We supply automated material-flow systems to factories and warehouses. Our customers move closed-bottom pallets between floor stands, conveyors and low racks, and they have trouble staffing that work. We need an autonomous counterbalanced pallet stacker to put into those systems under our own fleet software. It must drive itself among people. Someone walking with it must also be able to take over, because the higher rack places will be served by hand.

It works indoors on dry concrete and passes through ordinary warehouse doors. Sites have 24 V chargers. On long shifts a spare battery must go in without a crane. If power fails with a load in the air, the forks must still come down under control. Customers also own fork-carriage attachments, which should fit.

| Need | Target or limit |
|---|---|
| Payload | 1,200 kg, centred 623 mm from the fork heel |
| Pallets | 1,219 mm deep, 1,016 mm wide, openings 85 mm high |
| Fork height | at least 2,400 mm; automatic to at least 650 mm |
| Lifting speed, full load | at least 80 mm/s |
| Travel speed | 1.5 m/s empty; at least 0.6 m/s with full load |
| Floor slope | up to 1.5 % |
| Length, controls in any position | 3,500 mm at most |
| Width | 1,350 mm at most |
| Height, forks down | 2,400 mm at most |
| Mass with battery | 2,700 kg at most |
| Running time | one 8 h shift per charge |
| Attachments | ISO 2328 class 2 |
| Safety | ISO 3691-4; braking to ISO 6292 |
| Volume | 200 a year |
| Works cost | €40,000 at most |

The designer's answer:

**What the load does to the truck**

The fork heel stands 160 mm ahead of the load axle, so the payload tips the truck with 1,200 × (0.623 + 0.160) = 940 kg m. Everything behind the axle has to outweigh that within 2,700 kg. This one number places the battery, the ballast and the drive.

| Choice | Taken | Alternative, and why it loses |
|---|---|---|
| Mast | two stages | One stage: the upper carriage rollers sit 512 mm above the fork tops, so rails for 2,400 mm of lift stand over 2.9 m tall. The doors allow 2.4 m. |
| Ballast | beside the drive wheel, x ≈ 1,146 mm | Ahead of the battery, x ≈ 500 mm: 517 kg becomes about 1,180 kg for the same moment, and the truck passes 2,700 kg. |
| Drive | one steered, driven and braked rear wheel | Two driven front wheels brake better, but need a second motor, gearbox and controller. The cost aim decides. |
| Battery | lead-acid, 290 kg | A light lithium pack costs more, and its missing mass must come back as steel. |
| Lift | two cylinders behind the rails | One central cylinder needs a 57 mm bore for the same force, and stands where the carriage cables run. |

The wheelbase is 1,150 mm. Eight slabs, 110 mm thick, lie stacked four to a side. From the estimated masses, about 460 kg stays on the drive wheel with a full load. That gives a moment ratio of (940 + 460 × 1.15) / 940 = 1.56, to be confirmed on scales and a tilt table.

**Pulling and steering on one wheel**

The laden truck weighs 3,613 kg. On 1.5 % with 2 % rolling drag it needs 3,613 × 9.81 × 0.035 = 1.24 kN. A 2.5 kW motor gives 8.7 N m; through 30:1 at 0.91 that is 237 N m, or 1.9 kN at the 250 mm wheel. At 1.5 m/s the motor turns at 3,440 rpm in field weakening.

Steering is hardest empty, with about 12.5 kN on the wheel. Scrubbing a 100 mm wide tyre takes roughly 0.6 × 12.5 kN × 27 mm = 200 N m. The 400 W motor, its 50:1 reducer and the 96:18 gears give 280 N m. A four-point slewing ring carries the unit under a 25 mm drive plate, whose three bores are milled in one set-up to hold the gear centres.

The front wheels each carry about 15.5 kN. At the root of the 40 mm journal the lever is 32 mm, so the stub axle sees 79 MPa, without the notch factor that its fatigue check still needs.

**Lifting twice as far as the cylinders push**

The cylinders raise the inner mast by 1,317 mm. Two leaf chains over its sheaves raise the carriage twice as fast, so the fork tops go from 66 to 2,700 mm. Payload and carriage count double: (2 × 1,475 + 180) × 9.81 / 0.88 = 34.9 kN. Two 40 mm bores need 139 bar for that, and the relief valve opens at 160. A 7.5 l/min pump lifts the forks at 99 mm/s.

The 32 mm rods are 1,574 mm long. Taken as pinned over that length they buckle at 42 kN, against 20 kN each at relief pressure.

At full lift the roller pairs between the mast sections are 659 mm apart. Each presses with about 10 kN and puts 6.6 kN m into an outer rail. The 122 × 72 × 16 channel bends at 54 MPa; its flange under the roller and its welds' fatigue are still to be worked out.

The mast hangs on two 60 mm trunnions. The load swings its foot against the frame's front wall, 725 mm lower, where shims set it and two M20 screws hold it.

**Seeing people round a load**

Two safety scanners sit in guards on the rear corners and one at the mast's foot, behind the carriage. Pallet and carriage hide the front field when the forks are below 340 mm, so the truck travels with them higher and creeps at 0.3 m/s to pick or set down. Someone could step in ahead unseen, so the safety controller lets the forks down past 340 mm only after the scanner has found the way to the pallet, or the place for it, clear. The site must mark that place as an operating hazard zone (ISO 3691-4). Automatic lifting ends at 760 mm, where a magnetic switch checks the draw-wire encoder.

Only the rear wheel brakes, and a load lightens it. Its grip is about 0.6 × 460 × 9.81 = 2.7 kN, or 0.75 m/s² before weight transfer. Above 600 kg the speed is therefore held to 1.0 m/s tail first and 0.7 m/s forks first.

**Making 200 a year**

No piece can carry a costly die, so plate, bar and bent sheet do most of the work.

| Family | Material | Process and what it asks |
|---|---|---|
| Frame plates, outer mast ties | S355 | laser-cut, welded; flat pieces |
| Ballast | S235 | flame-cut, held by tie rods |
| Outer rails | S355 channel | sawn; milled only at the top |
| Inner rails | S355 mast section | bought cut and drilled |
| Carriage plate | S355 | laser-cut; class 2 lips and notches milled |
| Cylinder barrels | S355 | honed tube, sawn |
| Piston rods | hardened shaft steel | ground bar, chromed |
| Chain sheaves | 42CrMo4 | turned from quenched and tempered bar, since chain plates run on their edges |
| Steering gear | C45 | turned and hobbed |
| Covers, decks | DC01 | laser-cut, bent or rolled |
| Console | ABS | moulded in an aluminium tool; 3.5 mm wall, 2° draft |

Forks, gearbox, motors, pump unit, slewing ring, tiller head, scanners and controllers are bought.

**Cables that move**

The traction motor's leads cross over the battery and drop down the steering axis in a slack loop. Four cables reach the carriage over a grooved pulley between the sheaves. Like the chains, they run from the outer mast over the inner one, so they travel at the same rate, and a spring keeps each taut.

**Building and servicing it**

The frame is welded and painted. Wheels, ballast, drive unit, pump and electronics follow. The mast is built on its own line and hoisted until its trunnions rest in the frame's seats, which are then capped. Battery, doors, covers and tiller close the truck.

The battery rolls out sideways on seven rollers. With the front deck off, a hand valve lowers the forks through a throttle without power.

**Check against the brief**

| Target | Verdict |
|---|---|
| Payload | forks met: 600 kg each, against 1,000 × 600 / 648 = 926 kg, as the heel paddle holds the load 25 mm off the shank; stability to be tested |
| Pallets | met: forks 1,234 long, 592 over the pair, 48 thick |
| Fork height | met: 2,700 mm, automatic to 760; above that by hand at 0.2 m/s |
| Lifting speed | 99 mm/s by pump flow; to be tested |
| Travel speed | 1.5 m/s empty, 0.7 m/s or more laden; to be tested |
| Slope | pull sufficient; holding and stopping to be tested |
| Length | met: about 2,860 mm, 3,170 with the tiller folded |
| Width, height | met: 1,202 and 2,155 mm; travelling with forks at 340, the mast stands 2,292, and with forks over 556 it passes 2,400, which the controls must bar at doors |
| Mass | 2,413 kg calculated; to be weighed |
| 8 h shift | 0.9 kW × 8 h = 7.2 kWh of 9.0, all that a battery aged to 80 % holds; the mean power is to be reckoned from the duty and tested |
| 24 V charging | 80 A inlet fitted; whether the sites' chargers suit its plug and AGM cells must be asked of the buyer |
| Battery change | no crane: 290 kg rolls out with about 60 N; the cart to take it at 160 mm isn't in the model yet |
| Lowering without power | valve provided; to be tested |
| Class 2 attachments | met with forks, fork stops and carriage sensors taken off, and then by hand only: nothing stands proud of the plate, and its lips, notches and 407 mm height are class 2 |
| ISO 3691-4, ISO 6292 | to be tested, the clear check and the field over the guards' sweep included; a laden emergency stop is reckoned at 0.62 m of 0.65 allowed on the level, so laden speed must drop if grip falls short |
| Fleet software | computer and Wi-Fi fitted; the interface stays open until the buyer specifies it |
| Taking over on foot | tiller and mode key fitted; to be tested |
| 200 a year | no heavy tooling needed; hours per truck not worked out yet |
| Works cost | not costed, quotes and working times needed; served by the single drive wheel, lead-acid battery, cut plate and soft console tool |

The weak spots are my own trade-offs. One braked wheel costs laden speed. The sensors on the carriage stand about 50 mm proud over its middle 300 mm, where they would shut out wide attachments. So they sit with their covers on an 8 mm aluminium plate, which comes off as one unit by four screws reached through the covers. Two more screws free the load top sensor from the upper lip, where the two fork stops unscrew too. Their leads and those of the forks' sensors part at plugs (not drawn yet) behind the carriage plate, small enough for its 18 mm holes. That leaves face and lips clear, with a centre notch in the upper lip and nothing below the lower one; until the sensors are back, the truck runs by hand only. The shift uses 80 % of the battery. The rear scanner guards also reach about 110 mm beyond the body's turning circle. They could strike someone beside the tail, so in a turn the rear scanners' fields also cover the strip they sweep, which means more stops in tight aisles.

design.py (build123d, millimetres) builds the pieces and their assembly, and ends with product, the parts list, where each made piece names the folder of its shop programs. Its other words: bodies: what moves as one, the first standing still; joins: how the copies of a body hold; joints: a tree, each at 0 in the pose drawn; stops: copies that meet at the end of a range; couples: gears, screws, belts and cables; rolls: how it runs on the floor; springs: their two ends; cables: drawn only; order: each copy with the way it comes from, and how far; show: about six seconds of the product at work; along: threaded on before the wire is fixed; carries: the load of its use; yearly: how many are made in a year; spec: the ratings, loads, sizes and flows of such a product; drives: what moves each axis; tools: tool points with their payload; unit: two parts of one bought reducer or screw; tolerances: datums, sizes and fits that matter, by piece. Part 1 of 7:

FILE: design.py
"""Autonomous counterbalanced pallet stacker: 1,200 kg at 623 mm, two-stage mast, 24 V.

x runs from the load axle to the tail, y to the truck's right, z up from the floor.
Plates and rails keep the truck's heights in their sketches; turned pieces lie along their own z.
"""

import functools
import math

from build123d import *


SIDES = LEFT, RIGHT = -1, 1
UP, DOWN, AFT, FORE = (0, 0, 1), (0, 0, -1), (1, 0, 0), (-1, 0, 0)
PITCH = {3: 0.5, 4: 0.7, 5: 0.8, 6: 1, 8: 1.25, 10: 1.5, 12: 1.75, 16: 2, 20: 2.5}
CLEAR = {3: 3.4, 4: 4.5, 5: 5.5, 6: 6.6, 8: 9, 10: 11, 12: 13.5, 16: 17.5, 20: 22}
SHEET, STRIP, PLATE, SLAB = 3, 6, 10, 25  # stock thicknesses
PRESS = 0.02  # interference of bearing seats and pins
EDGE_BREAK = 0.3  # pieces too long to tumble have the cut edges that a hand meets brushed round; drawn as a chamfer
SLIP, PILOT_PLAY = 0.02, 0.05  # what comes off a bearing's journal, and off a pilot


def polar(r, degrees, centre=(0, 0)):
    return centre[0] + r * math.cos(math.radians(degrees)), centre[1] + r * math.sin(math.radians(degrees))


def ring_of(count, circle, z, first=0):
    return [(*polar(circle / 2, first + 360 * k / count), z) for k in range(count)]


# Frame
WHEELBASE, CLEARANCE = 1150, 45
HALF = 480
INSIDE = HALF - PLATE
WALL_X, WALL_T = 260, 15
BAY_X = WALL_X + WALL_T
SILL_Z, SILL_X = 200, 104
BELT_Z, RIM_Z, DECK_Z = 866, 886, 960
UNDER_DECK = DECK_Z - SHEET
FLOOR_Z = CLEARANCE + PLATE
DOOR_X0, DOOR_X1, DOOR_Z0, DOOR_Z1 = 738, 968, 155, 855
DOOR_X, REAR_BAY_X = (DOOR_X0 + DOOR_X1) / 2, DOOR_X1 + PLATE
RISE_X, SIDE_END_X, SIDE_TOP_X = 990, 1211, 1262
SKIRT_Z0, SKIRT_Z1, REAR_FLOOR_T = 80, 312, 15
REAR_FLOOR_Z = SKIRT_Z0 + REAR_FLOOR_T
TAIL_X, TAIL_R, TAIL_ANGLE, CORNER_R = 1417, 800, 22, 28  # the bowed tail
WELL_Y, WELL_X = 170, 1325  # room for the steered wheel
RAIL_Y, RAIL_H, RAIL_W, RAIL_L = 400, 100, 50, 1020  # deck rails
RAIL_X, RAIL_Z = BAY_X + RAIL_L / 2, UNDER_DECK - RAIL_H
DECK_SCREW_Y, DECK_SCREW_PITCH = 372, 230
DECK_SCREW_XS = [RAIL_X + k * DECK_SCREW_PITCH for k in range(-2, 3)]
CHEEK_Y, CHEEK_TOP, CHEEK_X, CHEEK_NOSE_X, CHEEK_KNEE_Z = 392, 890, -36, -56, (422, 357)
FENDER_R, FENDER_Y, FENDER_ANGLES, FENDER_LIP = 128, 485, (-15, 100), 22
RATING_PLATE, RATING_PLATE_AT, RATING_PLATE_INSET = (195, 100, 1.5), (122, 448), 8
RATING_SCREWS = [(RATING_PLATE_AT[0] + a * (RATING_PLATE[0] / 2 - RATING_PLATE_INSET), RATING_PLATE_AT[1] + b * (RATING_PLATE[1] / 2 - RATING_PLATE_INSET)) for a in SIDES for b in SIDES]
BATTERY, CELL_PITCH, POLE_X = (219, 850, 627), 70, 65
# On charge the valve-regulated cells ask for 2.5 m3 of air an hour, and 70 cm2 in and out (EN 62485-3): 124 come in by the floor, and 127 each leave by deck and doors
FLOOR_VENT, FLOOR_VENT_YS, DECK_VENT_Y = (110, 30), (-325, -195, 195, 325), 265
BATTERY_X, BATTERY_Z, CART_HOLES = DOOR_X - STRIP / 2, 160, [(DOOR_X + s * 95, 105) for s in SIDES]
BEARER_XS, BEARER_T, BEARER_Y = [BATTERY_X + s * 85 for s in SIDES], 15, INSIDE - 5
BED_ROLLER, BED_AXLE, BED_YS = (50, 150), 15, [k * 130 for k in range(-3, 4)]  # the battery rolls out sideways with about 60 N
BED_Z = BATTERY_Z - BED_ROLLER[0] / 2
BATTERY_GUIDE_W, BATTERY_GUIDE_BEVEL, BATTERY_GUIDE_ZS = 40, 60, (220, 560)
BATTERY_STOP, BATTERY_STOP_Y, BATTERY_STOP_HOLE = (35, 4, 200), 426, 20  # leg, wall and length
PLUG, PLUG_NOSE, PLUG_POLE = (70, 108, 33), 32, 17  # either half of a 350 A battery connector
PLUG_X, PLUG_Y, PLUG_Z = DOOR_X0 + 14 + PLUG[0] / 2, -264, 805  # the middle of the mated pair's underside
PLUG_REACH, PLUG_SCREWS = PLUG[1] - PLUG_NOSE / 2, [(s * 14, 50, 0) for s in SIDES]
PLUG_BRACKET_SCREWS = [(DOOR_X0, PLUG_Y + s * 50, PLUG_Z + 27) for s in SIDES]
BALLAST = [(984, 221), (1365, 221), (1322, 350), (1162, 464), (984, 464)]
BALLAST_T, BALLAST_COUNT, BALLAST_RODS = 110, 4, [(1050, 422), (1270, 285)]
BALLAST_TOP = REAR_FLOOR_Z + BALLAST_T * BALLAST_COUNT
TIP_PAD, TIP_PAD_H = (1190, 350), 60  # 20 off the floor: they land at 3.1 degrees of heel, the frame at 6.6

# Holes of the front wall as (y, z, diameter)
HOSE_Y, HOSE_Z, LOOM_Y, LOOM_Z = 190, 330, 215, 912
SCANNER_LEAD, SWITCH_LEAD, FAN_AT = (0, 190), (-130, 500), (60, 410)
WALL_HOLES = [*[(s * HOSE_Y, HOSE_Z, 40) for s in SIDES], *[(s * LOOM_Y, LOOM_Z, 40) for s in SIDES], (*SCANNER_LEAD, 40), (*SWITCH_LEAD, 40)]
LOOM_SLOT = (130, 36)
FAN_SIZE, FAN_PITCH, FAN_T, FAN_GUARD_T = 120, 105, 25, 2
FAN_SCREWS = [(BAY_X, FAN_AT[0] + a * FAN_PITCH / 2, FAN_AT[1] + b * FAN_PITCH / 2) for a in SIDES for b in SIDES]

# Doors and covers
DOOR_T, DOOR_GAP = 5, 3
VENT_X, VENT_Z, VENT_L, VENT_W, VENT_PITCH, VENT_COUNT = 850, 783, 160, 5, 10, 8
VENT_ROWS = [(k - (VENT_COUNT - 1) / 2) * VENT_PITCH for k in range(VENT_COUNT)]
HINGE_X, HINGE_ZS, HINGE_H, HINGE_W, HINGE_T, HINGE_HOLE_X, HINGE_HOLE_Z = DOOR_X1 + 2, (298, 709), 56, 30, 7, 20, 16
LATCH_X, LATCH_Z, LATCH_SIZE, LATCH_PITCH = 783, 503, (42, 110, 9), 76
CAM_Z, CAM_REACH, CAM_W, LATCH_D, LATCH_GRIP = 578, 53, 20, 16, PLATE + 0.5
DOOR_STOP_X, DOOR_STOP = 790, (60, 14)
COVER_X, COVER_Z = 1157, 315
HATCH_X, HATCH_H, HATCH_WRAP, HATCH_T = 1222, 470, 125, 2
LOCK_X, LOCK_Z = 1244, 590
PEG_X, PEG_ZS, PEG_D, PEG_LIFT = 1240, (375, 805), 10, 12  # unlocked, the rear cover hangs on four pegs until it is lifted
SEAM_X, SEAM_GAP = 974, 3
LENS_Z = (BELT_Z + 1, 910)
STOP_XS, STOP_Y, BUTTON_HOLE = (298, 1250), 438, 22.5
CONSOLE_X, CONSOLE_W, CONSOLE_WALL, CONSOLE_R, CONSOLE_DRAFT = 752, 370, 3.5, 28, 2
CONSOLE = [(0, 0), (308, 0), (262, 86), (50, 232)]  # foot, rear foot, knee and crest
CONSOLE_SCREWS = [(x, s * 120) for x in (11, 292) for s in SIDES]
DECK_TONGUE = (CONSOLE_X + 302, 140)  # the front deck runs on under the console
GATE_W, GATE_RELIEF = 8, 1  # the console is gated under its rear rim, where a notch in the rear deck clears the vestige all round
CONSOLE_LEAD, CONSOLE_LEAD_D = (150, 90), 40
CONSOLE_LEADS = [(-8, 0, 4), (8, 0, 4), (0, -6, 5), (0, 6, 5)]  # place in the sealing grommet, and diameter
SCREEN, SCREEN_Y, SCREEN_PITCH, KEY_Y, KEY_X = (130, 200), 30, (114, 184), -115, 30
INLET_AT, INLET, INLET_FLANGE = (420, 280), (50, 70, 65), (80, 100, 7)  # the charging inlet in the front deck
INLET_SCREWS = [(a * (INLET_FLANGE[0] / 2 - 7), b * (INLET_FLANGE[1] / 2 - 7), 0) for a in SIDES for b in SIDES]

# Scanner guards on the rear corners; with the rear cover off, a ring spanner reaches their bolts between skirt and ballast
POD_ROOT, POD_ANGLE = (1218, HALF), 55
POD_W, POD_D, POD_R, POD_TOP = 175, 162, 30, 310
POD_SLOT_Z, POD_SLOT_X = (120, 180), 35
POD_SCREW_YS, POD_SCREW_ZS, POD_LEAD_Y, POD_LEAD_ZS, POD_LEAD_D, POD_LID_Y = (10, 62), (160, 290), 36, (230, 290), 18, 76
POD_CAMERA_X, POD_CAMERA_Z, POD_SCANNER_Z = 80, 282, 230
SCANNER, SCANNER_HOOD, SCANNER_HOLES = (140, 112, 95), 55, [(0, a * 40, b * 30) for a in SIDES for b in SIDES]
CAMERA, CAMERA_BEZEL, CAMERA_PITCH = (78, 22, 24), (104, 36), 92

# Load wheels
WHEEL_D, WHEEL_W, WHEEL_Y = 230, 100, 450
AXLE_Z = WHEEL_D / 2
HUB_D, HUB_W, CAP_D, CAP_CIRCLE = 175, 96, 136, 120
WHEEL_BEARING, WHEEL_SPACER = (40, 80, 18), 28  # 6208
AXLE_SPIGOT, AXLE_THREAD, AXLE_NUT = 50, 35, (52, 8)  # KM7 locknut
AXLE_COLLAR = WHEEL_Y - CHEEK_Y - WHEEL_SPACER / 2 - WHEEL_BEARING[2]

# Drive and steering unit
DRIVE_D, DRIVE_W, DRIVE_BOLT_CIRCLE, DRIVE_DISC = 250, 100, 100, 14
DRIVE_Z = DRIVE_D / 2
LAYSHAFT_Y, HELICAL_RATIO, BEVEL_RATIO = 80, 5, 6
HELICAL_Z, HELICAL_W, HELICAL_PINION_D = DRIVE_D + 16, 20, 2 * LAYSHAFT_Y / (HELICAL_RATIO + 1)
HELICAL_WHEEL_D, INPUT_D, INPUT_SHANK = HELICAL_RATIO * HELICAL_PINION_D, 30, (20, 25)  # the pinion passes the input's bore, so it is fitted to the motor first
GEAR_Z, GEAR_W, MODULE, GEAR_TEETH, PINION_TEETH, BACKLASH = 315, 30, 3, 96, 18, 0.2
GEAR_BORE, PINION_W, PINION_BORE, KEY_W, KEY_TOP = 140, 34, 19, 6, 12.3  # DIN 6885 keyway
GEAR_CENTRES = MODULE * (GEAR_TEETH + PINION_TEETH) / 2
SLEW, SLEW_CIRCLES = (160, 220, 290, 38), (190, 265)
SLEW_PILOT, GEAR_PILOT_H = (232, 5), 8  # pilots centre the ring in the drive plate, and the gear in the ring
DRIVE_PLATE_Z, DRIVE_PLATE_X, DRIVE_PLATE_Y = GEAR_Z + GEAR_W + SLEW[3], (982, 1370), 215
DRIVE_PLATE_TOP, DRIVE_WALL_Y = DRIVE_PLATE_Z + SLAB, DRIVE_PLATE_Y - SLAB / 2
DRIVE_SCREW_XS = (1020, 1176, 1332)
STEER_ANGLE, ENCODER_ANGLE, STEER_CIRCLE, STEER_PILOT, STEER_FLANGE = -30, 60, 98, 60, 10
MOTOR_D, MOTOR_H, MOTOR_FLANGE, BRAKE_H, BRAKE_CIRCLE, ENCODER_H = 170, 257, 15, 55, 125, 40
MOTOR_SCREWS, SLEW_SCREWS = ring_of(6, SLEW_CIRCLES[0], 0, 30), ring_of(8, SLEW_CIRCLES[1], 0, 37.5)
STEER_SCREWS, BRAKE_SCREWS = ring_of(4, STEER_CIRCLE, 0, 45), ring_of(3, BRAKE_CIRCLE, 0)
ENCODER_SCREWS = ring_of(2, 76, 0, 90)

# Mast
MAST_TOP, MAST_FOOT, MAST_Y, MAST_X = 2155, 55, 331, -33
RAIL_DEPTH, RAIL_WIDTH, FLANGE = 122, 72, 16
MAST_BACK = MAST_X + RAIL_DEPTH
NOTCH_Z, NOTCH_R, SHOULDER_Z, SHOULDER_X = 2030, 9, 2130, 10
INNER_X, INNER_Y, INNER_W, INNER_WEB, INNER_ROOT_R, INNER_FOOT, INNER_TOP = -7, 240, 70, 12, 6, 62, 2166
INNER_BACK, INNER_L = INNER_X + RAIL_DEPTH, INNER_TOP - INNER_FOOT
INNER_TIE, INNER_TIE_ZS = (20, 70), (315, 760, 1900)
LIFT_DOWN, LIFT_UP = 11, 1306  # the inner mast's travel; the forks go twice as far, to 2,700
ROLLER, ROLLER_INNER, ROLLER_PLAY = (30, 89.6, 24), 42, 0.3
OUTER_TRACK_X, INNER_TRACK_X = MAST_X + RAIL_DEPTH / 2, INNER_X + RAIL_DEPTH / 2
FOOT_ROLLER_X = MAST_BACK - FLANGE - ROLLER[1] / 2  # the load presses it on the rear flange
TOP_ROLLER_Z, FOOT_ROLLER_Z, CARRIAGE_ROLLER_ZS = 2085, 120, (170, 600)
SPIGOT_D, SPIGOT_L, SPIGOT_HOLE, COLLAR_D, PAD_T, PAD_SINK = 24, 12, 24.2, 37, 6 - ROLLER_PLAY, 0.7
LONG_COLLAR, SHORT_COLLAR, PAD_SHIM = 37, 9, 2
STUD_SEAT, STUD_SEAT_BEVEL = (50, 80, LONG_COLLAR - SHORT_COLLAR), 7  # a block fills the inner rail's pocket under each foot roller's stud
STUD_SEAT_X = INNER_X + FLANGE
TRUNNION_X, TRUNNION_Z, TRUNNION_D, TRUNNION_Y = 46, 825, 60, 400
BLOCK_L, BLOCK_T, BLOCK_Z, BLOCK_PITCH = 148, 35, 750, 104
WEB_T, WEB_X, WEB_Z = 15, 240, (60, 875)  # gussets behind the outer rails
TIE_X, TIE_Y, CYLINDER_TIE_Z, TOP_TIE_Z, TOP_TIE_X = 140, MAST_Y - WEB_T, 450, 1895, 300
FOOT_BAR, FOOT_BOLT_Y, SHIM = (40, 80), 200, (60, 2)
FOOT_X, FOOT_Z = WALL_X - SHIM[1] - FOOT_BAR[0], WEB_Z[0] + FOOT_BAR[1] / 2
CROSSHEAD, CROSSHEAD_Z, CROSSHEAD_SCREW_YS = (95, 620, 40), 2100, (224, 256)
LEG_W, LEG_ZS, LEG_SCREW_ZS = 45, (1958, 2060), (1975, 2045)  # a leg takes 1.2 kN m of twist into each rail, with 5 kN on its lowest screw
SHEAVE_X, SHEAVE_Z, SHEAVE_R, CHAIN_Y = 108, 2010, 60, 140
SHEAVE_BEARING, SHEAVE_W, CHAIN = (30, 62, 24), 34, (15.875, 15, 20)  # 3206; leaf chain BL534: pitch, height, width
LUG_T, LUG_GAP, SHEAVE_FLOAT = 15, 9, 0.5  # each sheave runs between two lugs
LUG_YS = [CHAIN_Y + s * (SHEAVE_BEARING[2] / 2 + LUG_GAP + LUG_T / 2) for s in SIDES]
LUG_IN, LUG_OUT = LUG_YS[0] - LUG_T / 2, LUG_YS[1] + LUG_T / 2
KEEPER_AT = polar(SHEAVE_R + 16, 60)  # a screw across the lugs, 2.5 off the chain, keeps it on the sheave
CIRCLIP, CIRCLIP_AT = (28.6, 36, 1.5), LUG_OUT - LUG_IN + 1  # DIN 471 for a 30 shaft
PULLEY_W, PULLEY_D, PULLEY_PLAY, GROOVE_PITCH, LOOM_D = 110, 128, 0.3, 27, 8
GROOVE_YS = [(k - 1.5) * GROOVE_PITCH for k in range(4)]
CARRIAGE_STOP, CARRIAGE_STOP_GAP = (50, 25, 30), 5
ANCHOR_RISE, ANCHOR_THREAD, ANCHOR_HEAD = 26, 80, 45
TAKE_UP_X, EYE, EYE_WIRE, EYE_FOOT = SHEAVE_X + SHEAVE_R - 14, (16, 12), 2.4, 4  # a spring keeps each carriage cable taut as the chains stretch
TAKE_UP_WIRE, TAKE_UP_D, TAKE_UP_COILS, TAKE_UP_FREE, TAKE_UP_L = 1.2, 12, 45, 76, 116  # 15 N, and 37 N with chains 2 % longer
TAKE_UP_Z = WEB_Z[1] + EYE_FOOT + EYE[1] - (EYE_WIRE + TAKE_UP_WIRE) / 2
CORD_GRIP_D, CORD_GRIP_L, CORD_GRIP_RIB = 16, 235, 14
DRAW_WIRE, DRAW_WIRE_PITCH = (185, -85), 70
SWITCH_Y, SWITCH_PITCH, SWITCH_POST = 303, 60, 25
SWITCH_ZS = (INNER_TIE_ZS[0] + 336, INNER_TIE_ZS[0] + LIFT_UP - 10)  # forks at 760, and just short of the end stop
FRONT_SCANNER_X, FRONT_SCANNER_Z, BRACKET_SCREW_Y = 112, 110, 35

# Lift cylinders
CYLINDER_X, CYLINDER_Y, BORE, BARREL_D, ROD_D, HEAD_D = 185, 275, 40, 50, 32, 62
BASE_H, BASE_PLUG, PORT_D, PORT_PITCH = 15, 10, 16.66, 1.337  # G3/8 port, ISO 1179
BASE_SPIGOT, BASE_THREAD, BASE_NUT = 38, 30, (45, 7)
PORT_SEAL, BURST_VALVE_L = (17.3, 23.8, 2), 35
PORT_Z = CYLINDER_TIE_Z - BASE_SPIGOT - PORT_SEAL[2]
COLLAR_H, COLLAR_SOCKET, GLAND_THREAD, GLAND_FLANGE, WIPER = 68, 10, 48, 12, (40, 7)
HEAD_Z, VENT_DROP = TOP_TIE_Z + SLAB, 38
BARREL_Z = CYLINDER_TIE_Z + BASE_H
BARREL_L = HEAD_Z - COLLAR_H + COLLAR_SOCKET - BARREL_Z
PISTON_Z, PISTON_H, PISTON_STUD = BARREL_Z + BASE_PLUG + LIFT_DOWN, 40, 22
PISTON_SEAL, GUIDE_RING = (32, PAD_T, 6), (35, 22, 10)  # groove diameter, place and width
ROD_L = CROSSHEAD_Z - PISTON_Z - PISTON_H
GLAND_NOSE = HEAD_Z - PISTON_Z - PISTON_H - LIFT_UP

# Mast covers and mast head
COLUMN_X, COLUMN_Z, COLUMN_RETURN = (92, 233), (876, TOP_TIE_Z), 250
COLUMN_BAR, COLUMN_BAR_ZS, COLUMN_SCREW_XS = (136, 15), (883, 1773, 1861), (117, 162, 207)
GUARD_T, GUARD_Y, GUARD_Z, GUARD_SCREW_Y, GUARD_SCREW_ZS = 4, 295, (965, 1850), 272, (1000, 1408, 1816)
HOOD_X, HOOD_Z, HOOD_CHIN, HOOD_R = (92, 385), (1895, 2150), (1851, 162, 232), 10
HOOD_SCREWS = [(COLUMN_SCREW_XS[0], COLUMN_BAR_ZS[2]), (262, TOP_TIE_Z + SLAB / 2)]
HOOD_LEAD, HOOD_LEAD_D, ANTENNA_Y, ANTENNA_Z = (240, 2030), 25, 200, 2070
ARM_X, ARM_Z, ARM_TILT, ARM_W, ARM_LEG, ARM_R, ARM_END_Y = -17, 2055, 30, 50, 70, 4, 568
ARM_FOOT, ARM_FOOT_SCREWS = (-32, 80, 1975, 2085), [(-5, 1990), (62, 2003)]
ARM_SCREW_YS, ARM_CAMERA_Y = (502, 526, 550), (470, 600)
LAMP_X, LAMP_Z, LAMP_TILT, LAMP, LAMP_STEM = 222, 1960, 26, (135, 74, 64), 30

# Carriage and forks
CARRIAGE_X, CARRIAGE_Y, CARRIAGE_Z = -85, 350, (125, 532)  # 407 high: ISO 2328 class 2
CARRIAGE_BACK = CARRIAGE_X + SLAB
LIP_T, LIP_H, LIP_ANGLE = 16, 13, 20  # the lips of ISO 2328 class 2, with their flanks at the back
LIP_SLOPE = math.tan(math.radians(LIP_ANGLE))
FORK_NOTCH_W, FORK_NOTCH_R, FORK_NOTCH_PITCH = 16, 4.5, 45  # its locating notches
ROLLER_PLATE_Y = INNER_Y - INNER_WEB / 2 - ROLLER_PLAY - PAD_T - PAD_SHIM - ROLLER[2] - SHORT_COLLAR
ROLLER_PLATE_TOP, ROLLER_PLATE_X = 650, 95
CARRIAGE_TIE_X, CARRIAGE_TIE_Z, ANCHOR_LUG_Z = 75, (290, 440), 330
IO_BOX, IO_BOX_Z = (55, 140, 130), 365
IO_SCREWS = [(0, a * 55, b * 50) for a in SIDES for b in SIDES]
MODULE_PORTS, MODULE_PORT_L = [(SHEAVE_X - SHEAVE_R - CARRIAGE_TIE_X, y, IO_BOX[2] / 2) for y in GROOVE_YS], 12
FORK_L, FORK_W, FORK_T, FORK_Y, FORK_Z, HEEL_X = 1234, 142, 48, 225, 88, -160
SHANK_W, SHANK_X, SHANK_TOP, HEEL_R, HOOK_X, HOOK_Z = 120, -135, 598, 20, -42, (95, 570)
TIP_L, TIP_W, TIP_T, TIP_SCREW_Y, TIP_SCREW_Z, TIP_GRIP, TIP_HOLE_Z = 86, 98, 27, 32, -17, 40, -14
TIP_X, BLADE_T, HOOK_PLAY = HEEL_X - FORK_L + TIP_L, 40, (1, 0.5)  # behind the lower hook, and before the upper one
FORK_NOTCH_YS = [s * (FORK_Y + k * FORK_NOTCH_PITCH) for s in SIDES for k in (-2, -1, 0, 1)]  # the forks lock at 450 or 540 centres; the inner notches take attachments
FORK_LATCH_X, FORK_LATCH_THREAD, FORK_LATCH_PIN = CARRIAGE_X + 15, 20, 15
FORK_STOP_Y = CARRIAGE_Y - 12  # end stops on the upper lip
SLEEVE_SCREW_XS = (TIP_X + 100, HEEL_X - 100)
PADDLE_W, PADDLE_Z, HEEL_CELL_Z, HEEL_SCREW_Y = 150, (89, 138), 122, 40
BAND_Z, BAND_SCREW_X, BAND_SCREW_ZS = (139, 187), -105, (150, 176)
FORK_LEAD, CARRIAGE_LEAD_D, TIP_LEAD = (145, 230), 18, (45, 71, 20)  # the leads' plugs pass the carriage's holes
SENSOR_PLATE_T, SENSOR_PLATE_Z, SENSOR_LEAD_D = 8, (105, 524), 14  # carries the carriage's sensors and covers, and comes off for attachments
SENSOR_X, SENSOR_PLATE_SCREWS = CARRIAGE_X - SENSOR_PLATE_T, [(s * y, z) for y, z in ((60, 456), (90, 180)) for s in SIDES]
HOUSING_X, HOUSING_Y, HOUSING_Z, HOUSING_SCREW_Y = -130, 150, (337, 524), 92
LIGHT_BAR, LIGHT_BAR_ZS, LIGHT_BAR_PITCH, WINDOW, WINDOW_Z = (198, 30), (378, 488), 160, (160, 36), 423
APRON_X, APRON_Y, APRON_Z, APRON_SCREW_Y, APRON_SCREW_ZS = -136, 130, (70, 333), 60, (130, 311)
EYE_Y, EYE_Z, EYE_PITCH, APRON_SLOTS = 84, 282, 28, [(-99, 96), (0, 116), (99, 96)]
TOP_SENSOR_YS = (-100, -20)

# Tiller
TILLER_X, PIVOT_Z, TILLER_FOLD, TILLER_SWING = 1270, 1086, 75, 90
TILLER_BEARING, TURRET_D, TURRET_L, TURRET_FLANGE = (25, 47, 12), 66, 62, (116, 8)  # 6005
TURRET_SCREWS, SENSOR_SCREWS = [(a * 24, b * 42, 0) for a in SIDES for b in SIDES], ring_of(2, 57, 0, 90)
SPINDLE_D, SPINDLE_Z, SPINDLE_H, SPINDLE_BORE = 76, DECK_Z + TURRET_FLANGE[1], 24, 12
SENSOR_H, SENSOR_BORE, SENSOR_HUB, SENSOR_COLLAR = 26, 20, 32, 8
STOP_BUSH, SWING_LUG_R, SWING_LUG_Z = 16, 52, 7  # the lug meets a bush on each front turret screw
DRAG_RING, WAVE_SPRING = (62, SPINDLE_D, 2), (75, 0.8, 3.5)  # 210 N on acetal drag the swivel with 1.5 N m
TILLER_W, TILLER_T, TILLER_FRONT, TILLER_TOP, TILLER_FOOT, TILLER_WEB_Z = 68, 4, -40, 219, -61, 39  # from the pivot
TILLER_REAR = (65, 27)  # at the foot and at the top
PIVOT_D, YOKE_R, YOKE_T, YOKE_NECK = 16, 46, 8, 22
COWL_T, COWL_ANGLES, COWL_LIP = 4, (144, 226), 5
YOKE_Y = TILLER_W / 2 - TILLER_T - 1
STOP_R, STOP_ANGLE, STOP_D, SPACER_D = 31, 30, 14, 10
LOBE_R, DRIVE_ZONE = 51, (10, 68)  # the fold switch sees the yoke's lobe between these angles; outside them the truck brakes
FOLD_SWITCH, FOLD_SWITCH_ANGLE, FOLD_SWITCH_R = (30, 8, 20), 100, LOBE_R + 1.5
FOLD_SWITCH_SCREWS = [(10, 0, s * 5) for s in SIDES]
SPRING_LOW, SPRING_HIGH, SPRING_PIN = polar(26, 128), (-12, 152), 8  # the coils stay 3 clear of the arm's web through the whole fold
SPRING_WIRE, SPRING_D, SPRING_COILS, SPRING_FREE = 2.8, 20, 30, 121  # a pair: 3 N m upright, 10 N m folded
SPRING_L = math.dist(SPRING_LOW, SPRING_HIGH) + (SPRING_PIN + SPACER_D) / 2 + SPRING_WIRE  # hook to hook
HEAD_BOLTS, HEAD_LEAD_X, HEAD_X, HEAD_LEAN = [(-24, 179), (-8, 204)], 8, -8, 37
KEY_AT, KEY_SIZE, THROTTLE_AT, SPINE_TOP = (2, 68, 146), (20, 60), (-14, 0, 274), 286
BELLY, BELLY_X, BELLY_STROKE, BELLY_STEM = (64, 48, 16), -5, 5, 15  # the reversing button caps the spine and meets the walker first
NODE_AT, NODE, NODE_PITCH = (14, 128), (24, 16, 44), 32  # the switches' CAN node
BEAM_X, BEAM_Y, BEAM_TONGUE = (1190, 1322), 345, (1375, 100)

# Electrics
PUMP_X, PUMP_Y, PUMP_Z, PUMP_BLOCK_H, PUMP_FLANGE = 75, 300, 435, 70, 10
PUMP_SCREWS, PORT_XS = [(a * 66, b * 48, 0) for a in SIDES for b in SIDES], (PUMP_X, PUMP_X + 40)
PUMP_W, PUMP_FOOT, PUMP_FOOT_SCREWS = 120, (12, 170), [(0, a * 72, b * 22) for a in SIDES for b in SIDES]  # screwed on from inside the bay
VALVE_YS, VALVE_D, VALVE_L = (-38, 2), 36, 55  # the holding valve and the proportional valve, in series in the lowering line
HAND_VALVE_AT, HAND_VALVE = (55, PUMP_W / 2, 0), (22, 35)  # a throttled bypass round both valves, which lowers the forks with the power off
TANK_W, TANK_L, TANK_H, TANK_WALL = 140, 270, 330, 3  # 9.4 l inside; of its 8 l of oil the cylinders draw 3.3
DIP_PIPES, DIP_PIPE, DIP_GAP = [(s * 35, 0, 0) for s in SIDES], (14, 18), 25  # suction and return, on O-ring ports of the block: bore, outside, height over the tank's floor
FILLER_AT, FILLER_D, FILLER_HOLE, FILLER_THREAD = (505, 325), 32, 40, 12  # an upright pipe from the tank's roof, through the deck
FILLER_TOP = DECK_Z + 4 + FILLER_THREAD
GAUGE_PORT, GAUGE_D, GAUGE_L = (110, PUMP_W / 2, 0), 13.16, 50  # G1/4, on the cylinders' side of the check valve
PANEL_T = 12
PANEL_X, PANEL_Y, PANEL_Z = DOOR_X0 - PLATE - PANEL_T, (-440, 200), (400, 840)
PANEL_SCREWS = [(PANEL_X, y, z) for y in (PANEL_Y[0] + 18, PANEL_Y[1] - 18) for z in (PANEL_Z[0] + 18, PANEL_Z[1] - 18)]
MOUNT_H = 20
TRAY_X, TRAY_Y, TRAY_Z, TRAY_LIP = BAY_X + MOUNT_H, (-380, 180), (560, 860), 20
TRAY_FACE = TRAY_X + SHEET
TRAY_MOUNTS = [(BAY_X, y, z) for y in (-355, 155) for z in (600, 820)]
UNIT_BASE, UNIT_EAR = 6, 16
UNITS = {  # the face it stands on, its place in y and z, and its width, height and depth
    "Traction controller": (PANEL_X, -310, 720, 180, 150, 65),
    "Pump controller": (PANEL_X, 80, 720, 180, 150, 65),
    "Steering controller": (PANEL_X, -310, 510, 150, 110, 55),
    "Main contactor": (PANEL_X, -115, 730, 90, 60, 70),
    "Main fuse": (PANEL_X, -115, 600, 130, 76, 35),
    "Converter": (PANEL_X, 80, 510, 160, 100, 45),
    "Computer": (TRAY_FACE, -228, 710, 200, 200, 75),
    "Safety controller": (TRAY_FACE, -50, 775, 130, 100, 70),
    "Network switch": (TRAY_FACE, -50, 645, 130, 90, 35),
    "Inertial sensor": (TRAY_FACE, 85, 610, 70, 40, 22),
    "Horn": (BAY_X, -300, 430, 110, 76, 45),
}
BOARD_T, BOARD_SPACER = 1.6, 8
BOARD, BOARD_AT, BOARD_HOLES = (100, 140), (85, 735), [(a * 45, b * 65) for a in SIDES for b in (-1, 0, 1)]
PLUGS = {  # the interface board's sockets
    "supply": (-12, -62), "safe feed": (28, -62), "safe return": (15, 51), "horn": (-42, 50), "fan": (-42, 32), "left lamp": (-42, -10), "left strip": (-42, -38),
    "brake": (42, 50), "valve": (42, 32), "contactor": (42, 14), "right lamp": (42, -10), "right strip": (42, -38), "computer": (-26, 62), "carriage": (0, 62), "drives": (26, 62),
}
LIGHT_BOARD, LIGHT_HOLE_PITCH, LIGHT_PLUG_X, LIGHT_OFFSET, LIGHT_Z = (180, 24), 168, 72, 400, (BELT_Z + RIM_Z) / 2


# ---------------------------------------------------------------- features


def outline(*corners, mode=Mode.ADD):
    """A closed outline in the open sketch; a third number rounds that corner."""
    points, edges, stops = [Vector(c[0], c[1]) for c in corners], [], []
    for k, corner in enumerate(corners):
        here, r = points[k], corner[2] if len(corner) > 2 else 0
        a, b = (points[k - 1] - here).normalized(), (points[(k + 1) % len(points)] - here).normalized()
        half = math.radians(a.get_angle(b)) / 2
        reach = r / math.tan(half) if r else 0
        stops.append((here + a * reach, here + b * reach, here + (a + b).normalized() * (r / math.sin(half) - r) if r else None))
    for k, (start, end, crown) in enumerate(stops):
        if (start - stops[k - 1][1]).length > 1e-6:
            edges.append(Edge.make_line(stops[k - 1][1], start))
        if crown is not None:
            edges.append(Edge.make_three_point_arc(start, crown, end))
    add(Face(Wire(edges)), mode=mode)


def shifted(points, by):
    """The line through these points, moved to its left."""
    ways = [(Vector(*b) - Vector(*a)).normalized() for a, b in zip(points, points[1:])]
    lefts = [Vector(-w.Y, w.X) for w in (ways[0], *ways, ways[-1])]
    return [tuple(Vector(*p) + (a + b) * by / (1 + a.dot(b)))[:2] for p, a, b in zip(points, lefts, lefts[1:])]


def band(points, t, *radii):
    """The section of a bent sheet: its outer face turns left through the points, with these inner radii."""
    inner = shifted(points, t)
    radii = radii if len(radii) > 1 else radii * (len(points) - 2)
    outline(points[0], *[(*p, r + t) for p, r in zip(points[1:], radii)], points[-1], inner[-1], *[(*p, r) for p, r in zip(inner[1:], radii)][::-1], inner[0])


def spot(point, way, x=None):
    return Plane(point, x_dir=x, z_dir=way).location


def spots(points, way):
    return [spot(p, way) for p in points]


def moved(points, x=0, y=0, z=0):
    return [(p[0] + x, p[1] + y, p[2] + z) for p in points]


def block(x0, x1, y0, y1, z0, z1, mode=Mode.ADD):
    with Locations(((x0 + x1) / 2, (y0 + y1) / 2, (z0 + z1) / 2)):
        Box(abs(x1 - x0), abs(y1 - y0), abs(z1 - z0), mode=mode)


def bosses(points, way, d, height, mode=Mode.ADD):
    with Locations(*spots(points, way)):
        Cylinder(d / 2, height, align=(Align.CENTER, Align.CENTER, Align.MIN), mode=mode)


def holes(points, way, d, depth):
    """Holes into a face that looks along way."""
    bosses(points, -Vector(way), d, depth, Mode.SUBTRACT)


def blind_taps(points, way, d, depth):
    holes(points, way, d, depth)
    holes(points, way, round(d - PITCH[d] + 0.01, 1), depth + 3 * PITCH[d])


def countersinks(points, way, d, depth):
    """For ISO 10642 screws."""
    holes(points, way, CLEAR[d], depth)
    with Locations(*spots(points, -Vector(way))):
        Cone(1.12 * d, CLEAR[d] / 2, 1.12 * d - CLEAR[d] / 2, align=(Align.CENTER, Align.CENTER, Align.MIN), mode=Mode.SUBTRACT)


def circles(points, d):
    with Locations(*[tuple(p)[:2] for p in points]):
        Circle(d / 2, mode=Mode.SUBTRACT)


def windows(points, w, h, r):
    with Locations(*points):
        RectangleRounded(w, h, r, mode=Mode.SUBTRACT)


def slots(points, length, width, rotation=0):
    with Locations(*points):
        SlotOverall(length, width, rotation=rotation, mode=Mode.SUBTRACT)


def break_edges(part, t, size):
    """Chamfers the outline, the cut-outs and the holes from 30 across of a sheet t thick, on both of its faces."""
    skin = [face for face in part.faces() if 2 * face.area > t * sum(edge.length for edge in face.edges())]
    edges = [edge for face in skin for edge in face.edges()]
    if size:
        chamfer([edge for edge in edges if edges.count(edge) == 1 and not (edge.is_closed and edge.radius < 15)], size)


def sawn_ends(part, axis):
    """The edges of a bar's two end faces."""
    first, *_, last = part.faces().filter_by(axis).sort_by(axis)
    return first.edges() + last.edges()


def across(side):
    return (0, side, 0)


def tail(x, inset=0):
    """The body's plan from x backwards: side, corner, crown of the tail, corner, side."""
    half, angle = HALF - inset, math.radians(TAIL_ANGLE)
    crown = TAIL_X - TAIL_R + (TAIL_R - inset) / math.cos(angle)
    corner = crown - half * math.tan(angle)
    return [(x, -half), (corner, -half), (crown, 0), (corner, half), (x, half)]


def skirt_line():
    """The skirt in plan: a facet for each scanner guard, and the tail between them."""
    crown, flank, facet = tail(0)[2][0], math.tan(math.radians(TAIL_ANGLE)), math.tan(math.radians(POD_ANGLE))
    y = (POD_ROOT[0] + POD_ROOT[1] * facet - crown) / (facet - flank)
    return [(POD_ROOT[0], -POD_ROOT[1]), (crown - y * flank, -y), (crown, 0), (crown - y * flank, y), POD_ROOT]


def rolled_line(r, low, high, lip):
    """The outer face of a rolled strip with a straight lip at each end: first end, corner of the tangents, last end."""
    corner = polar(r / math.cos(math.radians(high - low) / 2), (low + high) / 2)
    return [polar(lip, low - 90, polar(r, low)), corner, polar(lip, high + 90, polar(r, high))]


def pod_place(side):
    x, y = polar(POD_W / 2, POD_ANGLE - 90, POD_ROOT)
    return Pos(x, side * y, 0) * Rot(0, 0, side * POD_ANGLE)


def unit_screws(name):
    """Where a unit's screws meet the face that carries it: two on a small unit, four on a large one."""
    x, y, z, w, h, _ = UNITS[name]
    return [(x, y + a * (w - UNIT_EAR) / 2, z + b * (h / 2 - 12)) for a in SIDES for b in (SIDES if h > 80 else (0,))]


def screws_on(face):
    return [p for name in UNITS if UNITS[name][0] == face for p in unit_screws(name)]


def gear_outline(teeth):
    """Involute teeth at 20 degrees in the open sketch, one of them on the x axis."""
    pitch, angle = MODULE * teeth / 2, math.radians(20)
    base, root, tip = pitch * math.cos(angle), pitch - 1.25 * MODULE, pitch + MODULE
    involute = lambda r: math.tan(a := math.acos(min(base / r, 1))) - a
    half = lambda r: math.degrees((math.pi * MODULE / 2 - BACKLASH) / (2 * pitch) + involute(pitch) - involute(r))
    low, edges = max(root, base), []
    for k in range(teeth):
        at = lambda r, side, n=0: (*polar(r, 360 * (k + n) / teeth + side * half(r)), 0)
        for side in SIDES:
            edges.append(Edge.make_three_point_arc(at(low, side), at((low + tip) / 2, side), at(tip, side)))
            edges += [Edge.make_line(at(root, side), at(low, side))] if low > root else []
        edges += [Edge.make_line(at(tip, -1), at(tip, 1)), Edge.make_line(at(root, 1), at(root, -1, 1))]
    add(Face(Wire.combine(edges)[0]))


# ---------------------------------------------------------------- frame


def make_side_plate(edge=EDGE_BREAK):
    with BuildPart() as part:
        with BuildSketch(Plane.XZ):
            outline((0, CLEARANCE), (RISE_X, CLEARANCE), (SIDE_END_X, SKIRT_Z0 - 2), (SIDE_END_X, COVER_Z, 3), (SIDE_TOP_X, COVER_Z), (SIDE_TOP_X, BELT_Z), (WALL_X, BELT_Z), (WALL_X, SILL_Z, 5), (0, SILL_Z))
            low, corner, high = [(x, z + AXLE_Z) for x, z in rolled_line(FENDER_R, *FENDER_ANGLES, 2 * FENDER_LIP)]
            outline(low, (*corner, FENDER_R), high, (high[0], low[1]), mode=Mode.SUBTRACT)
            windows([(DOOR_X, (DOOR_Z0 + DOOR_Z1) / 2)], DOOR_X1 - DOOR_X0, DOOR_Z1 - DOOR_Z0, 5)
            circles(CART_HOLES, 7)  # the battery cart docks here
            slots([(PEG_X, z + (PEG_LIFT + 1) / 2) for z in PEG_ZS], PEG_LIFT + PEG_D + 1, PEG_D + 1, 90)  # hooks for the rear cover
            slots([(SIDE_TOP_X, z + PEG_LIFT + 0.5) for z in PEG_ZS], 2 * (SIDE_TOP_X - PEG_X) + PEG_D + 1, PEG_D + 1)
            circles([(HINGE_X + HINGE_HOLE_X, z + b * HINGE_HOLE_Z) for z in HINGE_ZS for b in SIDES], 5)
            circles([(LOCK_X, LOCK_Z)], 8)
        extrude(amount=PLATE / 2, both=True)
        break_edges(part, PLATE, edge)
    return part.part


def make_front_wall(edge=EDGE_BREAK):
    with BuildPart() as part:
        with BuildSketch(Plane.YZ):
            ear = HALF - 2 * SHEET - 0.5
            half = [(INSIDE, CLEARANCE), (INSIDE, BELT_Z + 1), (ear, BELT_Z + 1), (ear, UNDER_DECK, 3)]
            outline(*half, *[(-c[0], *c[1:]) for c in half[::-1]])
            for y, z, d in WALL_HOLES:
                circles([(y, z)], d)
            slots([(0, LOOM_Z)], *LOOM_SLOT)
            slots([(FAN_AT[0], FAN_AT[1] + k * 21) for k in range(-2, 3)], 80, 11)  # the fan's grille
            circles([(s * FOOT_BOLT_Y, FOOT_Z) for s in SIDES], CLEAR[20])
            circles([p[1:] for p in moved(PUMP_FOOT_SCREWS, y=PUMP_Y, z=PUMP_Z)], 8)
            circles([p[1:] for p in TRAY_MOUNTS], 6)
            circles([p[1:] for p in screws_on(BAY_X)], 5)
            circles([p[1:] for p in FAN_SCREWS], 4)
        extrude(amount=WALL_T)
        break_edges(part, WALL_T, edge)
    return part.part


def make_floor(edge=EDGE_BREAK):
    with BuildPart() as part:
        with BuildSketch():
            Rectangle(REAR_BAY_X - BAY_X, 2 * INSIDE, align=(Align.MIN, Align.CENTER))
            circles([(BATTERY_X - BAY_X, 0)], 30)  # drain of the battery bay
            slots([(BATTERY_X - BAY_X, y) for y in FLOOR_VENT_YS], *FLOOR_VENT)
        extrude(amount=PLATE)
        break_edges(part, PLATE, edge)
    return part.part


def bulkhead_outline():
    web, ear, top = RAIL_Y - STRIP, RAIL_Y - RAIL_W + 5, UNDER_DECK - STRIP
    half = [(INSIDE, FLOOR_Z), (INSIDE, RAIL_Z), (web, RAIL_Z), (web, top, 6), (ear, top, 3), (ear, RAIL_Z, 15)]
    outline(*half, *[(-c[0], *c[1:]) for c in half[::-1]])


def make_front_bulkhead():
    with BuildPart() as part:
        with BuildSketch(Plane.YZ):
            bulkhead_outline()
            windows([(s * INSIDE, CAM_Z) for s in SIDES], 30, 2 * CAM_REACH, 5)  # the door's cam swings in here
            circles([p[1:] for p in PANEL_SCREWS], 8)
            circles([p[1:] for p in PLUG_BRACKET_SCREWS], 5)
        extrude(amount=PLATE)
    return part.part


def make_rear_bulkhead():
    with BuildPart() as part:
        with BuildSketch(Plane.YZ):
            bulkhead_outline()
            windows([(0, 700)], 300, 160, 30)  # air to the drive bay
        extrude(amount=PLATE)
    return part.part


def make_rear_floor(edge=EDGE_BREAK):
    with BuildPart() as part:
        with BuildSketch():
            a, b, crown, c, d = shifted(skirt_line(), PLATE)
            back = (d[1] - INSIDE) * math.tan(math.radians(POD_ANGLE))
            outline((REAR_BAY_X, -INSIDE), (a[0] + back, -INSIDE), (*b, 15), (*crown, TAIL_R - PLATE), (*c, 15), (d[0] + back, INSIDE), (REAR_BAY_X, INSIDE),
                    (REAR_BAY_X, WELL_Y), (WELL_X, WELL_Y, 120), (WELL_X, -WELL_Y, 120), (REAR_BAY_X, -WELL_Y))
            circles([(x, s * y) for x, y in BALLAST_RODS for s in SIDES], CLEAR[20])
            circles([(TIP_PAD[0], s * TIP_PAD[1]) for s in SIDES], 16)
        extrude(amount=REAR_FLOOR_T)
        break_edges(part, REAR_FLOOR_T, edge)
    return part.part


def make_skirt(edge=EDGE_BREAK):
    with BuildPart() as part:
        with BuildSketch(Plane.XY.offset(SKIRT_Z0)):
            band(skirt_line(), PLATE, 15, TAIL_R - PLATE, 15)
        extrude(amount=SKIRT_Z1 - SKIRT_Z0)
        for side in SIDES:
            facet = Plane(pod_place(side))
            on = lambda ys, zs: [facet.from_local_coords((0, side * y, z)) for y in ys for z in zs]
            holes(on(POD_SCREW_YS, POD_SCREW_ZS), facet.x_dir, CLEAR[8], PLATE)
            holes(on([POD_LEAD_Y], POD_LEAD_ZS), facet.x_dir, POD_LEAD_D, PLATE)
        break_edges(part, PLATE, edge)
    return part.part


def make_drive_wall():
    with BuildPart() as part:
        with BuildSketch(Plane.XZ):
            outline((REAR_BAY_X, REAR_FLOOR_Z), (DRIVE_PLATE_X[1], REAR_FLOOR_Z), (DRIVE_PLATE_X[1], DRIVE_PLATE_Z), (REAR_BAY_X, DRIVE_PLATE_Z))
        extrude(amount=SLAB / 2, both=True)
        blind_taps([(x, 0, DRIVE_PLATE_Z) for x in DRIVE_SCREW_XS], UP, 12, 24)
    return part.part


def make_cheek(edge=EDGE_BREAK):
    with BuildPart() as part:
        with BuildSketch(Plane.XZ):
            step = TRUNNION_X + BLOCK_L / 2 + 1
            outline((CHEEK_NOSE_X, CLEARANCE, 30), (WALL_X, CLEARANCE), (WALL_X, CHEEK_TOP), (step, CHEEK_TOP), (step, BLOCK_Z), (CHEEK_X, BLOCK_Z), (CHEEK_X, CHEEK_KNEE_Z[0], 60), (CHEEK_NOSE_X, CHEEK_KNEE_Z[1], 60))
            circles([(0, AXLE_Z)], AXLE_SPIGOT + 0.4)
        extrude(amount=SLAB / 2, both=True)
        blind_taps([(x, -SLAB / 2, z) for x, z in RATING_SCREWS], across(LEFT), 3, 7)
        break_edges(part, SLAB, edge)
    return part.part


def make_rating_plate():
    with BuildPart() as part:
        with BuildSketch(Plane.XZ):
            with Locations(RATING_PLATE_AT):
                RectangleRounded(*RATING_PLATE[:2], 4)
            circles(RATING_SCREWS, CLEAR[3])
        extrude(amount=RATING_PLATE[2])
    return part.part


def make_fender():
    with BuildPart() as part:
        with BuildSketch(Plane.XZ):
            band(rolled_line(FENDER_R, *FENDER_ANGLES, FENDER_LIP), STRIP, FENDER_R - STRIP)
        extrude(amount=(FENDER_Y - CHEEK_Y) / 2, both=True)
    return part.part


def make_sill():
    with BuildPart() as part:
        with BuildSketch():
            Rectangle(WALL_X - SILL_X, INSIDE - CHEEK_Y, align=(Align.MIN, Align.CENTER))
        extrude(amount=PLATE)
    return part.part


def make_deck_rail():
    """Angle 100 x 50 x 6, with the same holes from either end."""
    with BuildPart() as part:
        with BuildSketch(Plane.YZ):
            outline((0, 0), (0, -RAIL_H), (STRIP, -RAIL_H), (STRIP, -STRIP), (RAIL_W, -STRIP), (RAIL_W, 0))
        extrude(amount=RAIL_L / 2, both=True)
        holes([(x - RAIL_X, RAIL_Y - DECK_SCREW_Y, 0) for x in DECK_SCREW_XS], UP, 6, STRIP)
        holes([(a * LIGHT_OFFSET + b * LIGHT_HOLE_PITCH / 2, 0, LIGHT_Z - UNDER_DECK) for a in SIDES for b in SIDES], across(-1), 3, STRIP)
    return part.part


def make_battery_bearer():
    """The rollers' axles drop into its notches."""
    with BuildPart() as part:
        with BuildSketch(Plane.YZ):
            outline((-BEARER_Y, FLOOR_Z), (BEARER_Y, FLOOR_Z), (BEARER_Y, DOOR_Z0), (-BEARER_Y, DOOR_Z0))
            slots([(y, DOOR_Z0) for y in BED_YS], 2 * (DOOR_Z0 - BED_Z) + BED_AXLE, BED_AXLE + 0.6, 90)
        extrude(amount=BEARER_T / 2, both=True)
        blind_taps([(0, s * (BATTERY_STOP_Y + BATTERY_STOP_HOLE), DOOR_Z0) for s in SIDES], UP, 6, 14)
    return part.part


def make_roller_axle():
    with BuildPart() as part:
        Cylinder(BED_AXLE / 2, BEARER_XS[1] - BEARER_XS[0] + BEARER_T)
    return part.part

def make_battery_guide():
    lead_in = STRIP * math.tan(math.radians(BATTERY_GUIDE_BEVEL))
    with BuildPart() as part:
        with BuildSketch():
            outline((0, -BEARER_Y), (0, BEARER_Y), (-STRIP, BEARER_Y - lead_in), (-STRIP, lead_in - BEARER_Y))
        extrude(amount=BATTERY_GUIDE_W / 2, both=True)
    return part.part


def make_battery_stop():
    leg, wall, length = BATTERY_STOP
    with BuildPart() as part:
        with BuildSketch(Plane.YZ):
            outline((0, 0), (leg, 0), (leg, wall), (wall, wall), (wall, leg), (0, leg))
        extrude(amount=length / 2, both=True)
        holes([(x - BATTERY_X, BATTERY_STOP_HOLE, wall) for x in BEARER_XS], UP, CLEAR[6], wall)
    return part.part


def make_door_stop():
    with BuildPart() as part:
        with BuildSketch(Plane.XZ):
            Rectangle(*DOOR_STOP, align=(Align.CENTER, Align.MAX))
        extrude(amount=(PLATE - DOOR_T) / 2, both=True)
    return part.part


def make_trunnion_seat():
    with BuildPart() as part:
        with BuildSketch(Plane.XZ):
            Rectangle(BLOCK_L, TRUNNION_Z - BLOCK_Z, align=(Align.CENTER, Align.MAX))
            circles([(0, 0)], TRUNNION_D + 0.1)
        extrude(amount=BLOCK_T / 2, both=True)
        blind_taps([(s * BLOCK_PITCH / 2, 0, 0) for s in SIDES], UP, 12, 24)
    return part.part


def make_trunnion_cap():
    height = CHEEK_TOP - TRUNNION_Z
    with BuildPart() as part:
        with BuildSketch(Plane.XZ):
            Rectangle(BLOCK_L, height, align=(Align.CENTER, Align.MIN))
            circles([(0, 0)], TRUNNION_D + 0.1)
        extrude(amount=BLOCK_T / 2, both=True)
        screws = [(s * BLOCK_PITCH / 2, 0, height) for s in SIDES]
        holes(screws, UP, CLEAR[12], height)
        holes(screws, UP, 20, 14)
    return part.part


def make_ballast_slab():
    with BuildPart() as part:
        with BuildSketch():
            outline(*[(x - BALLAST[0][0], y - BALLAST[0][1], 10) for x, y in BALLAST])
            circles([(x - BALLAST[0][0], y - BALLAST[0][1]) for x, y in BALLAST_RODS], 24)
        extrude(amount=BALLAST_T / 2, both=True)
    return part.part


# ---------------------------------------------------------------- load wheels


def make_stub_axle():
    journal, spigot = (WHEEL_BEARING[0] - SLIP) / 2, AXLE_SPIGOT / 2
    seats = AXLE_COLLAR + 2 * WHEEL_BEARING[2] + WHEEL_SPACER - 1
    end, thread = seats + 12, AXLE_THREAD / 2
    with BuildPart() as part:
        with BuildSketch(Plane.XZ):
            outline((0, -SLAB), (spigot - 1, -SLAB), (spigot, 1 - SLAB), (spigot, 0), (30, 0), (30, 8), (24, 8), (24, AXLE_COLLAR), (journal, AXLE_COLLAR),
                    (journal, seats - 1), (journal - 1, seats), (thread - 1.2, seats), (thread - 1.2, seats + 3), (thread, seats + 3), (thread, end - 1), (thread - 1, end), (0, end))
        revolve(axis=Axis.Z)
    return part.part


def make_wheel_hub():
    seat, face, rim, shoulder, recess = (WHEEL_BEARING[1] - PRESS) / 2, HUB_W / 2, HUB_D / 2 + 0.1, WHEEL_SPACER / 2, CAP_D / 2 + 0.5
    with BuildPart() as part:
        with BuildSketch(Plane.XZ):
            outline((seat + 1, -face), (rim - 1, -face), (rim, 1 - face), (rim, face - 1), (rim - 1, face), (recess + 0.5, face), (recess, face - 0.5), (recess, face - SHEET), (seat + 1, face - SHEET), (seat, face - SHEET - 1),
                    (seat, shoulder), (seat - 4, shoulder), (seat - 4, -shoulder), (seat, -shoulder), (seat, 1 - face))
        revolve(axis=Axis.Z)
        blind_taps(ring_of(3, CAP_CIRCLE, face - SHEET, 90), UP, 5, 10)
    return part.part


def make_hub_cap():
    with BuildPart() as part:
        with BuildSketch():
            Circle(CAP_D / 2)
            circles(ring_of(3, CAP_CIRCLE, 0, 90), CLEAR[5])
        extrude(amount=SHEET)
    return part.part


def make_wheel_spacer():
    return ring(WHEEL_BEARING[0] + 0.4, 48, WHEEL_SPACER)


def make_load_tyre():
    with BuildPart() as part:
        with BuildSketch(Plane.XZ):
            outline((HUB_D / 2, -WHEEL_W / 2), (WHEEL_D / 2, -WHEEL_W / 2, 6), (WHEEL_D / 2, WHEEL_W / 2, 6), (HUB_D / 2, WHEEL_W / 2))
        revolve(axis=Axis.Z)
    return part.part


@functools.cache
def ring(bore, outside, width):
    with BuildPart() as part:
        with BuildSketch():
            Circle(outside / 2)
            Circle(bore / 2, mode=Mode.SUBTRACT)
        extrude(amount=width)
    return part.part


def make_locknut(thread, outside, width, face=0):
    with BuildPart() as part:
        with BuildSketch():
            Circle(outside / 2)
            Circle(thread / 2, mode=Mode.SUBTRACT)
            with PolarLocations(outside / 2, 4):
                Rectangle(4, 5, mode=Mode.SUBTRACT)
        extrude(amount=width)
        if face:
            with Locations((0, 0, width - 1)):
                add(ring(face, outside + 1, 1), mode=Mode.SUBTRACT)
    return part.part


# ---------------------------------------------------------------- drive and steering unit, about the steering axis


def make_drive_plate(stock=0):
    """Its three bores are milled in one set-up, and so set the gears' centres; stock is what the laser leaves in them."""
    with BuildPart() as part:
        with BuildSketch():
            x0, x1 = (x - WHEELBASE for x in DRIVE_PLATE_X)
            outline((x0, -DRIVE_PLATE_Y, 5), (x1, -DRIVE_PLATE_Y, 10), (x1, DRIVE_PLATE_Y, 10), (x0, DRIVE_PLATE_Y, 5))
            circles([(0, 0)], SLEW_PILOT[0] - 2 * stock)
            circles(SLEW_SCREWS, CLEAR[10])
            circles([(x - WHEELBASE, s * DRIVE_WALL_Y) for x in DRIVE_SCREW_XS for s in SIDES], CLEAR[12])
            for angle in (STEER_ANGLE, ENCODER_ANGLE):
                circles([polar(GEAR_CENTRES, angle)], STEER_PILOT - 2 * stock)
                circles([(Rot(0, 0, angle) * Pos(GEAR_CENTRES, 0, 0) * Pos(p)).position for p in STEER_SCREWS], 6)
        extrude(amount=SLAB)
    return part.part


def gear_blank():
    bore, tip, pilot, top = GEAR_BORE / 2, MODULE * (GEAR_TEETH + 2) / 2, (SLEW[0] - PILOT_PLAY) / 2, GEAR_W + GEAR_PILOT_H
    with BuildPart() as part:
        with BuildSketch(Plane.XZ):
            outline((bore + 1, 0), (tip, 0), (tip, GEAR_W), (pilot, GEAR_W), (pilot, top - 1), (pilot - 1, top), (bore, top), (bore, 1))
        revolve(axis=Axis.Z)
    return part.part


def make_steering_gear():
    with BuildPart() as part:
        with BuildSketch():
            gear_outline(GEAR_TEETH)
            circles(MOTOR_SCREWS, CLEAR[10])
        extrude(amount=GEAR_W + GEAR_PILOT_H)
        add(gear_blank(), mode=Mode.INTERSECT)
    return part.part


def make_steering_pinion():
    with BuildPart() as part:
        with BuildSketch():
            gear_outline(PINION_TEETH)
            circles([(0, 0)], PINION_BORE)
            Rectangle(KEY_TOP, KEY_W, align=(Align.MIN, Align.CENTER), mode=Mode.SUBTRACT)
        extrude(amount=PINION_W)
    return part.part
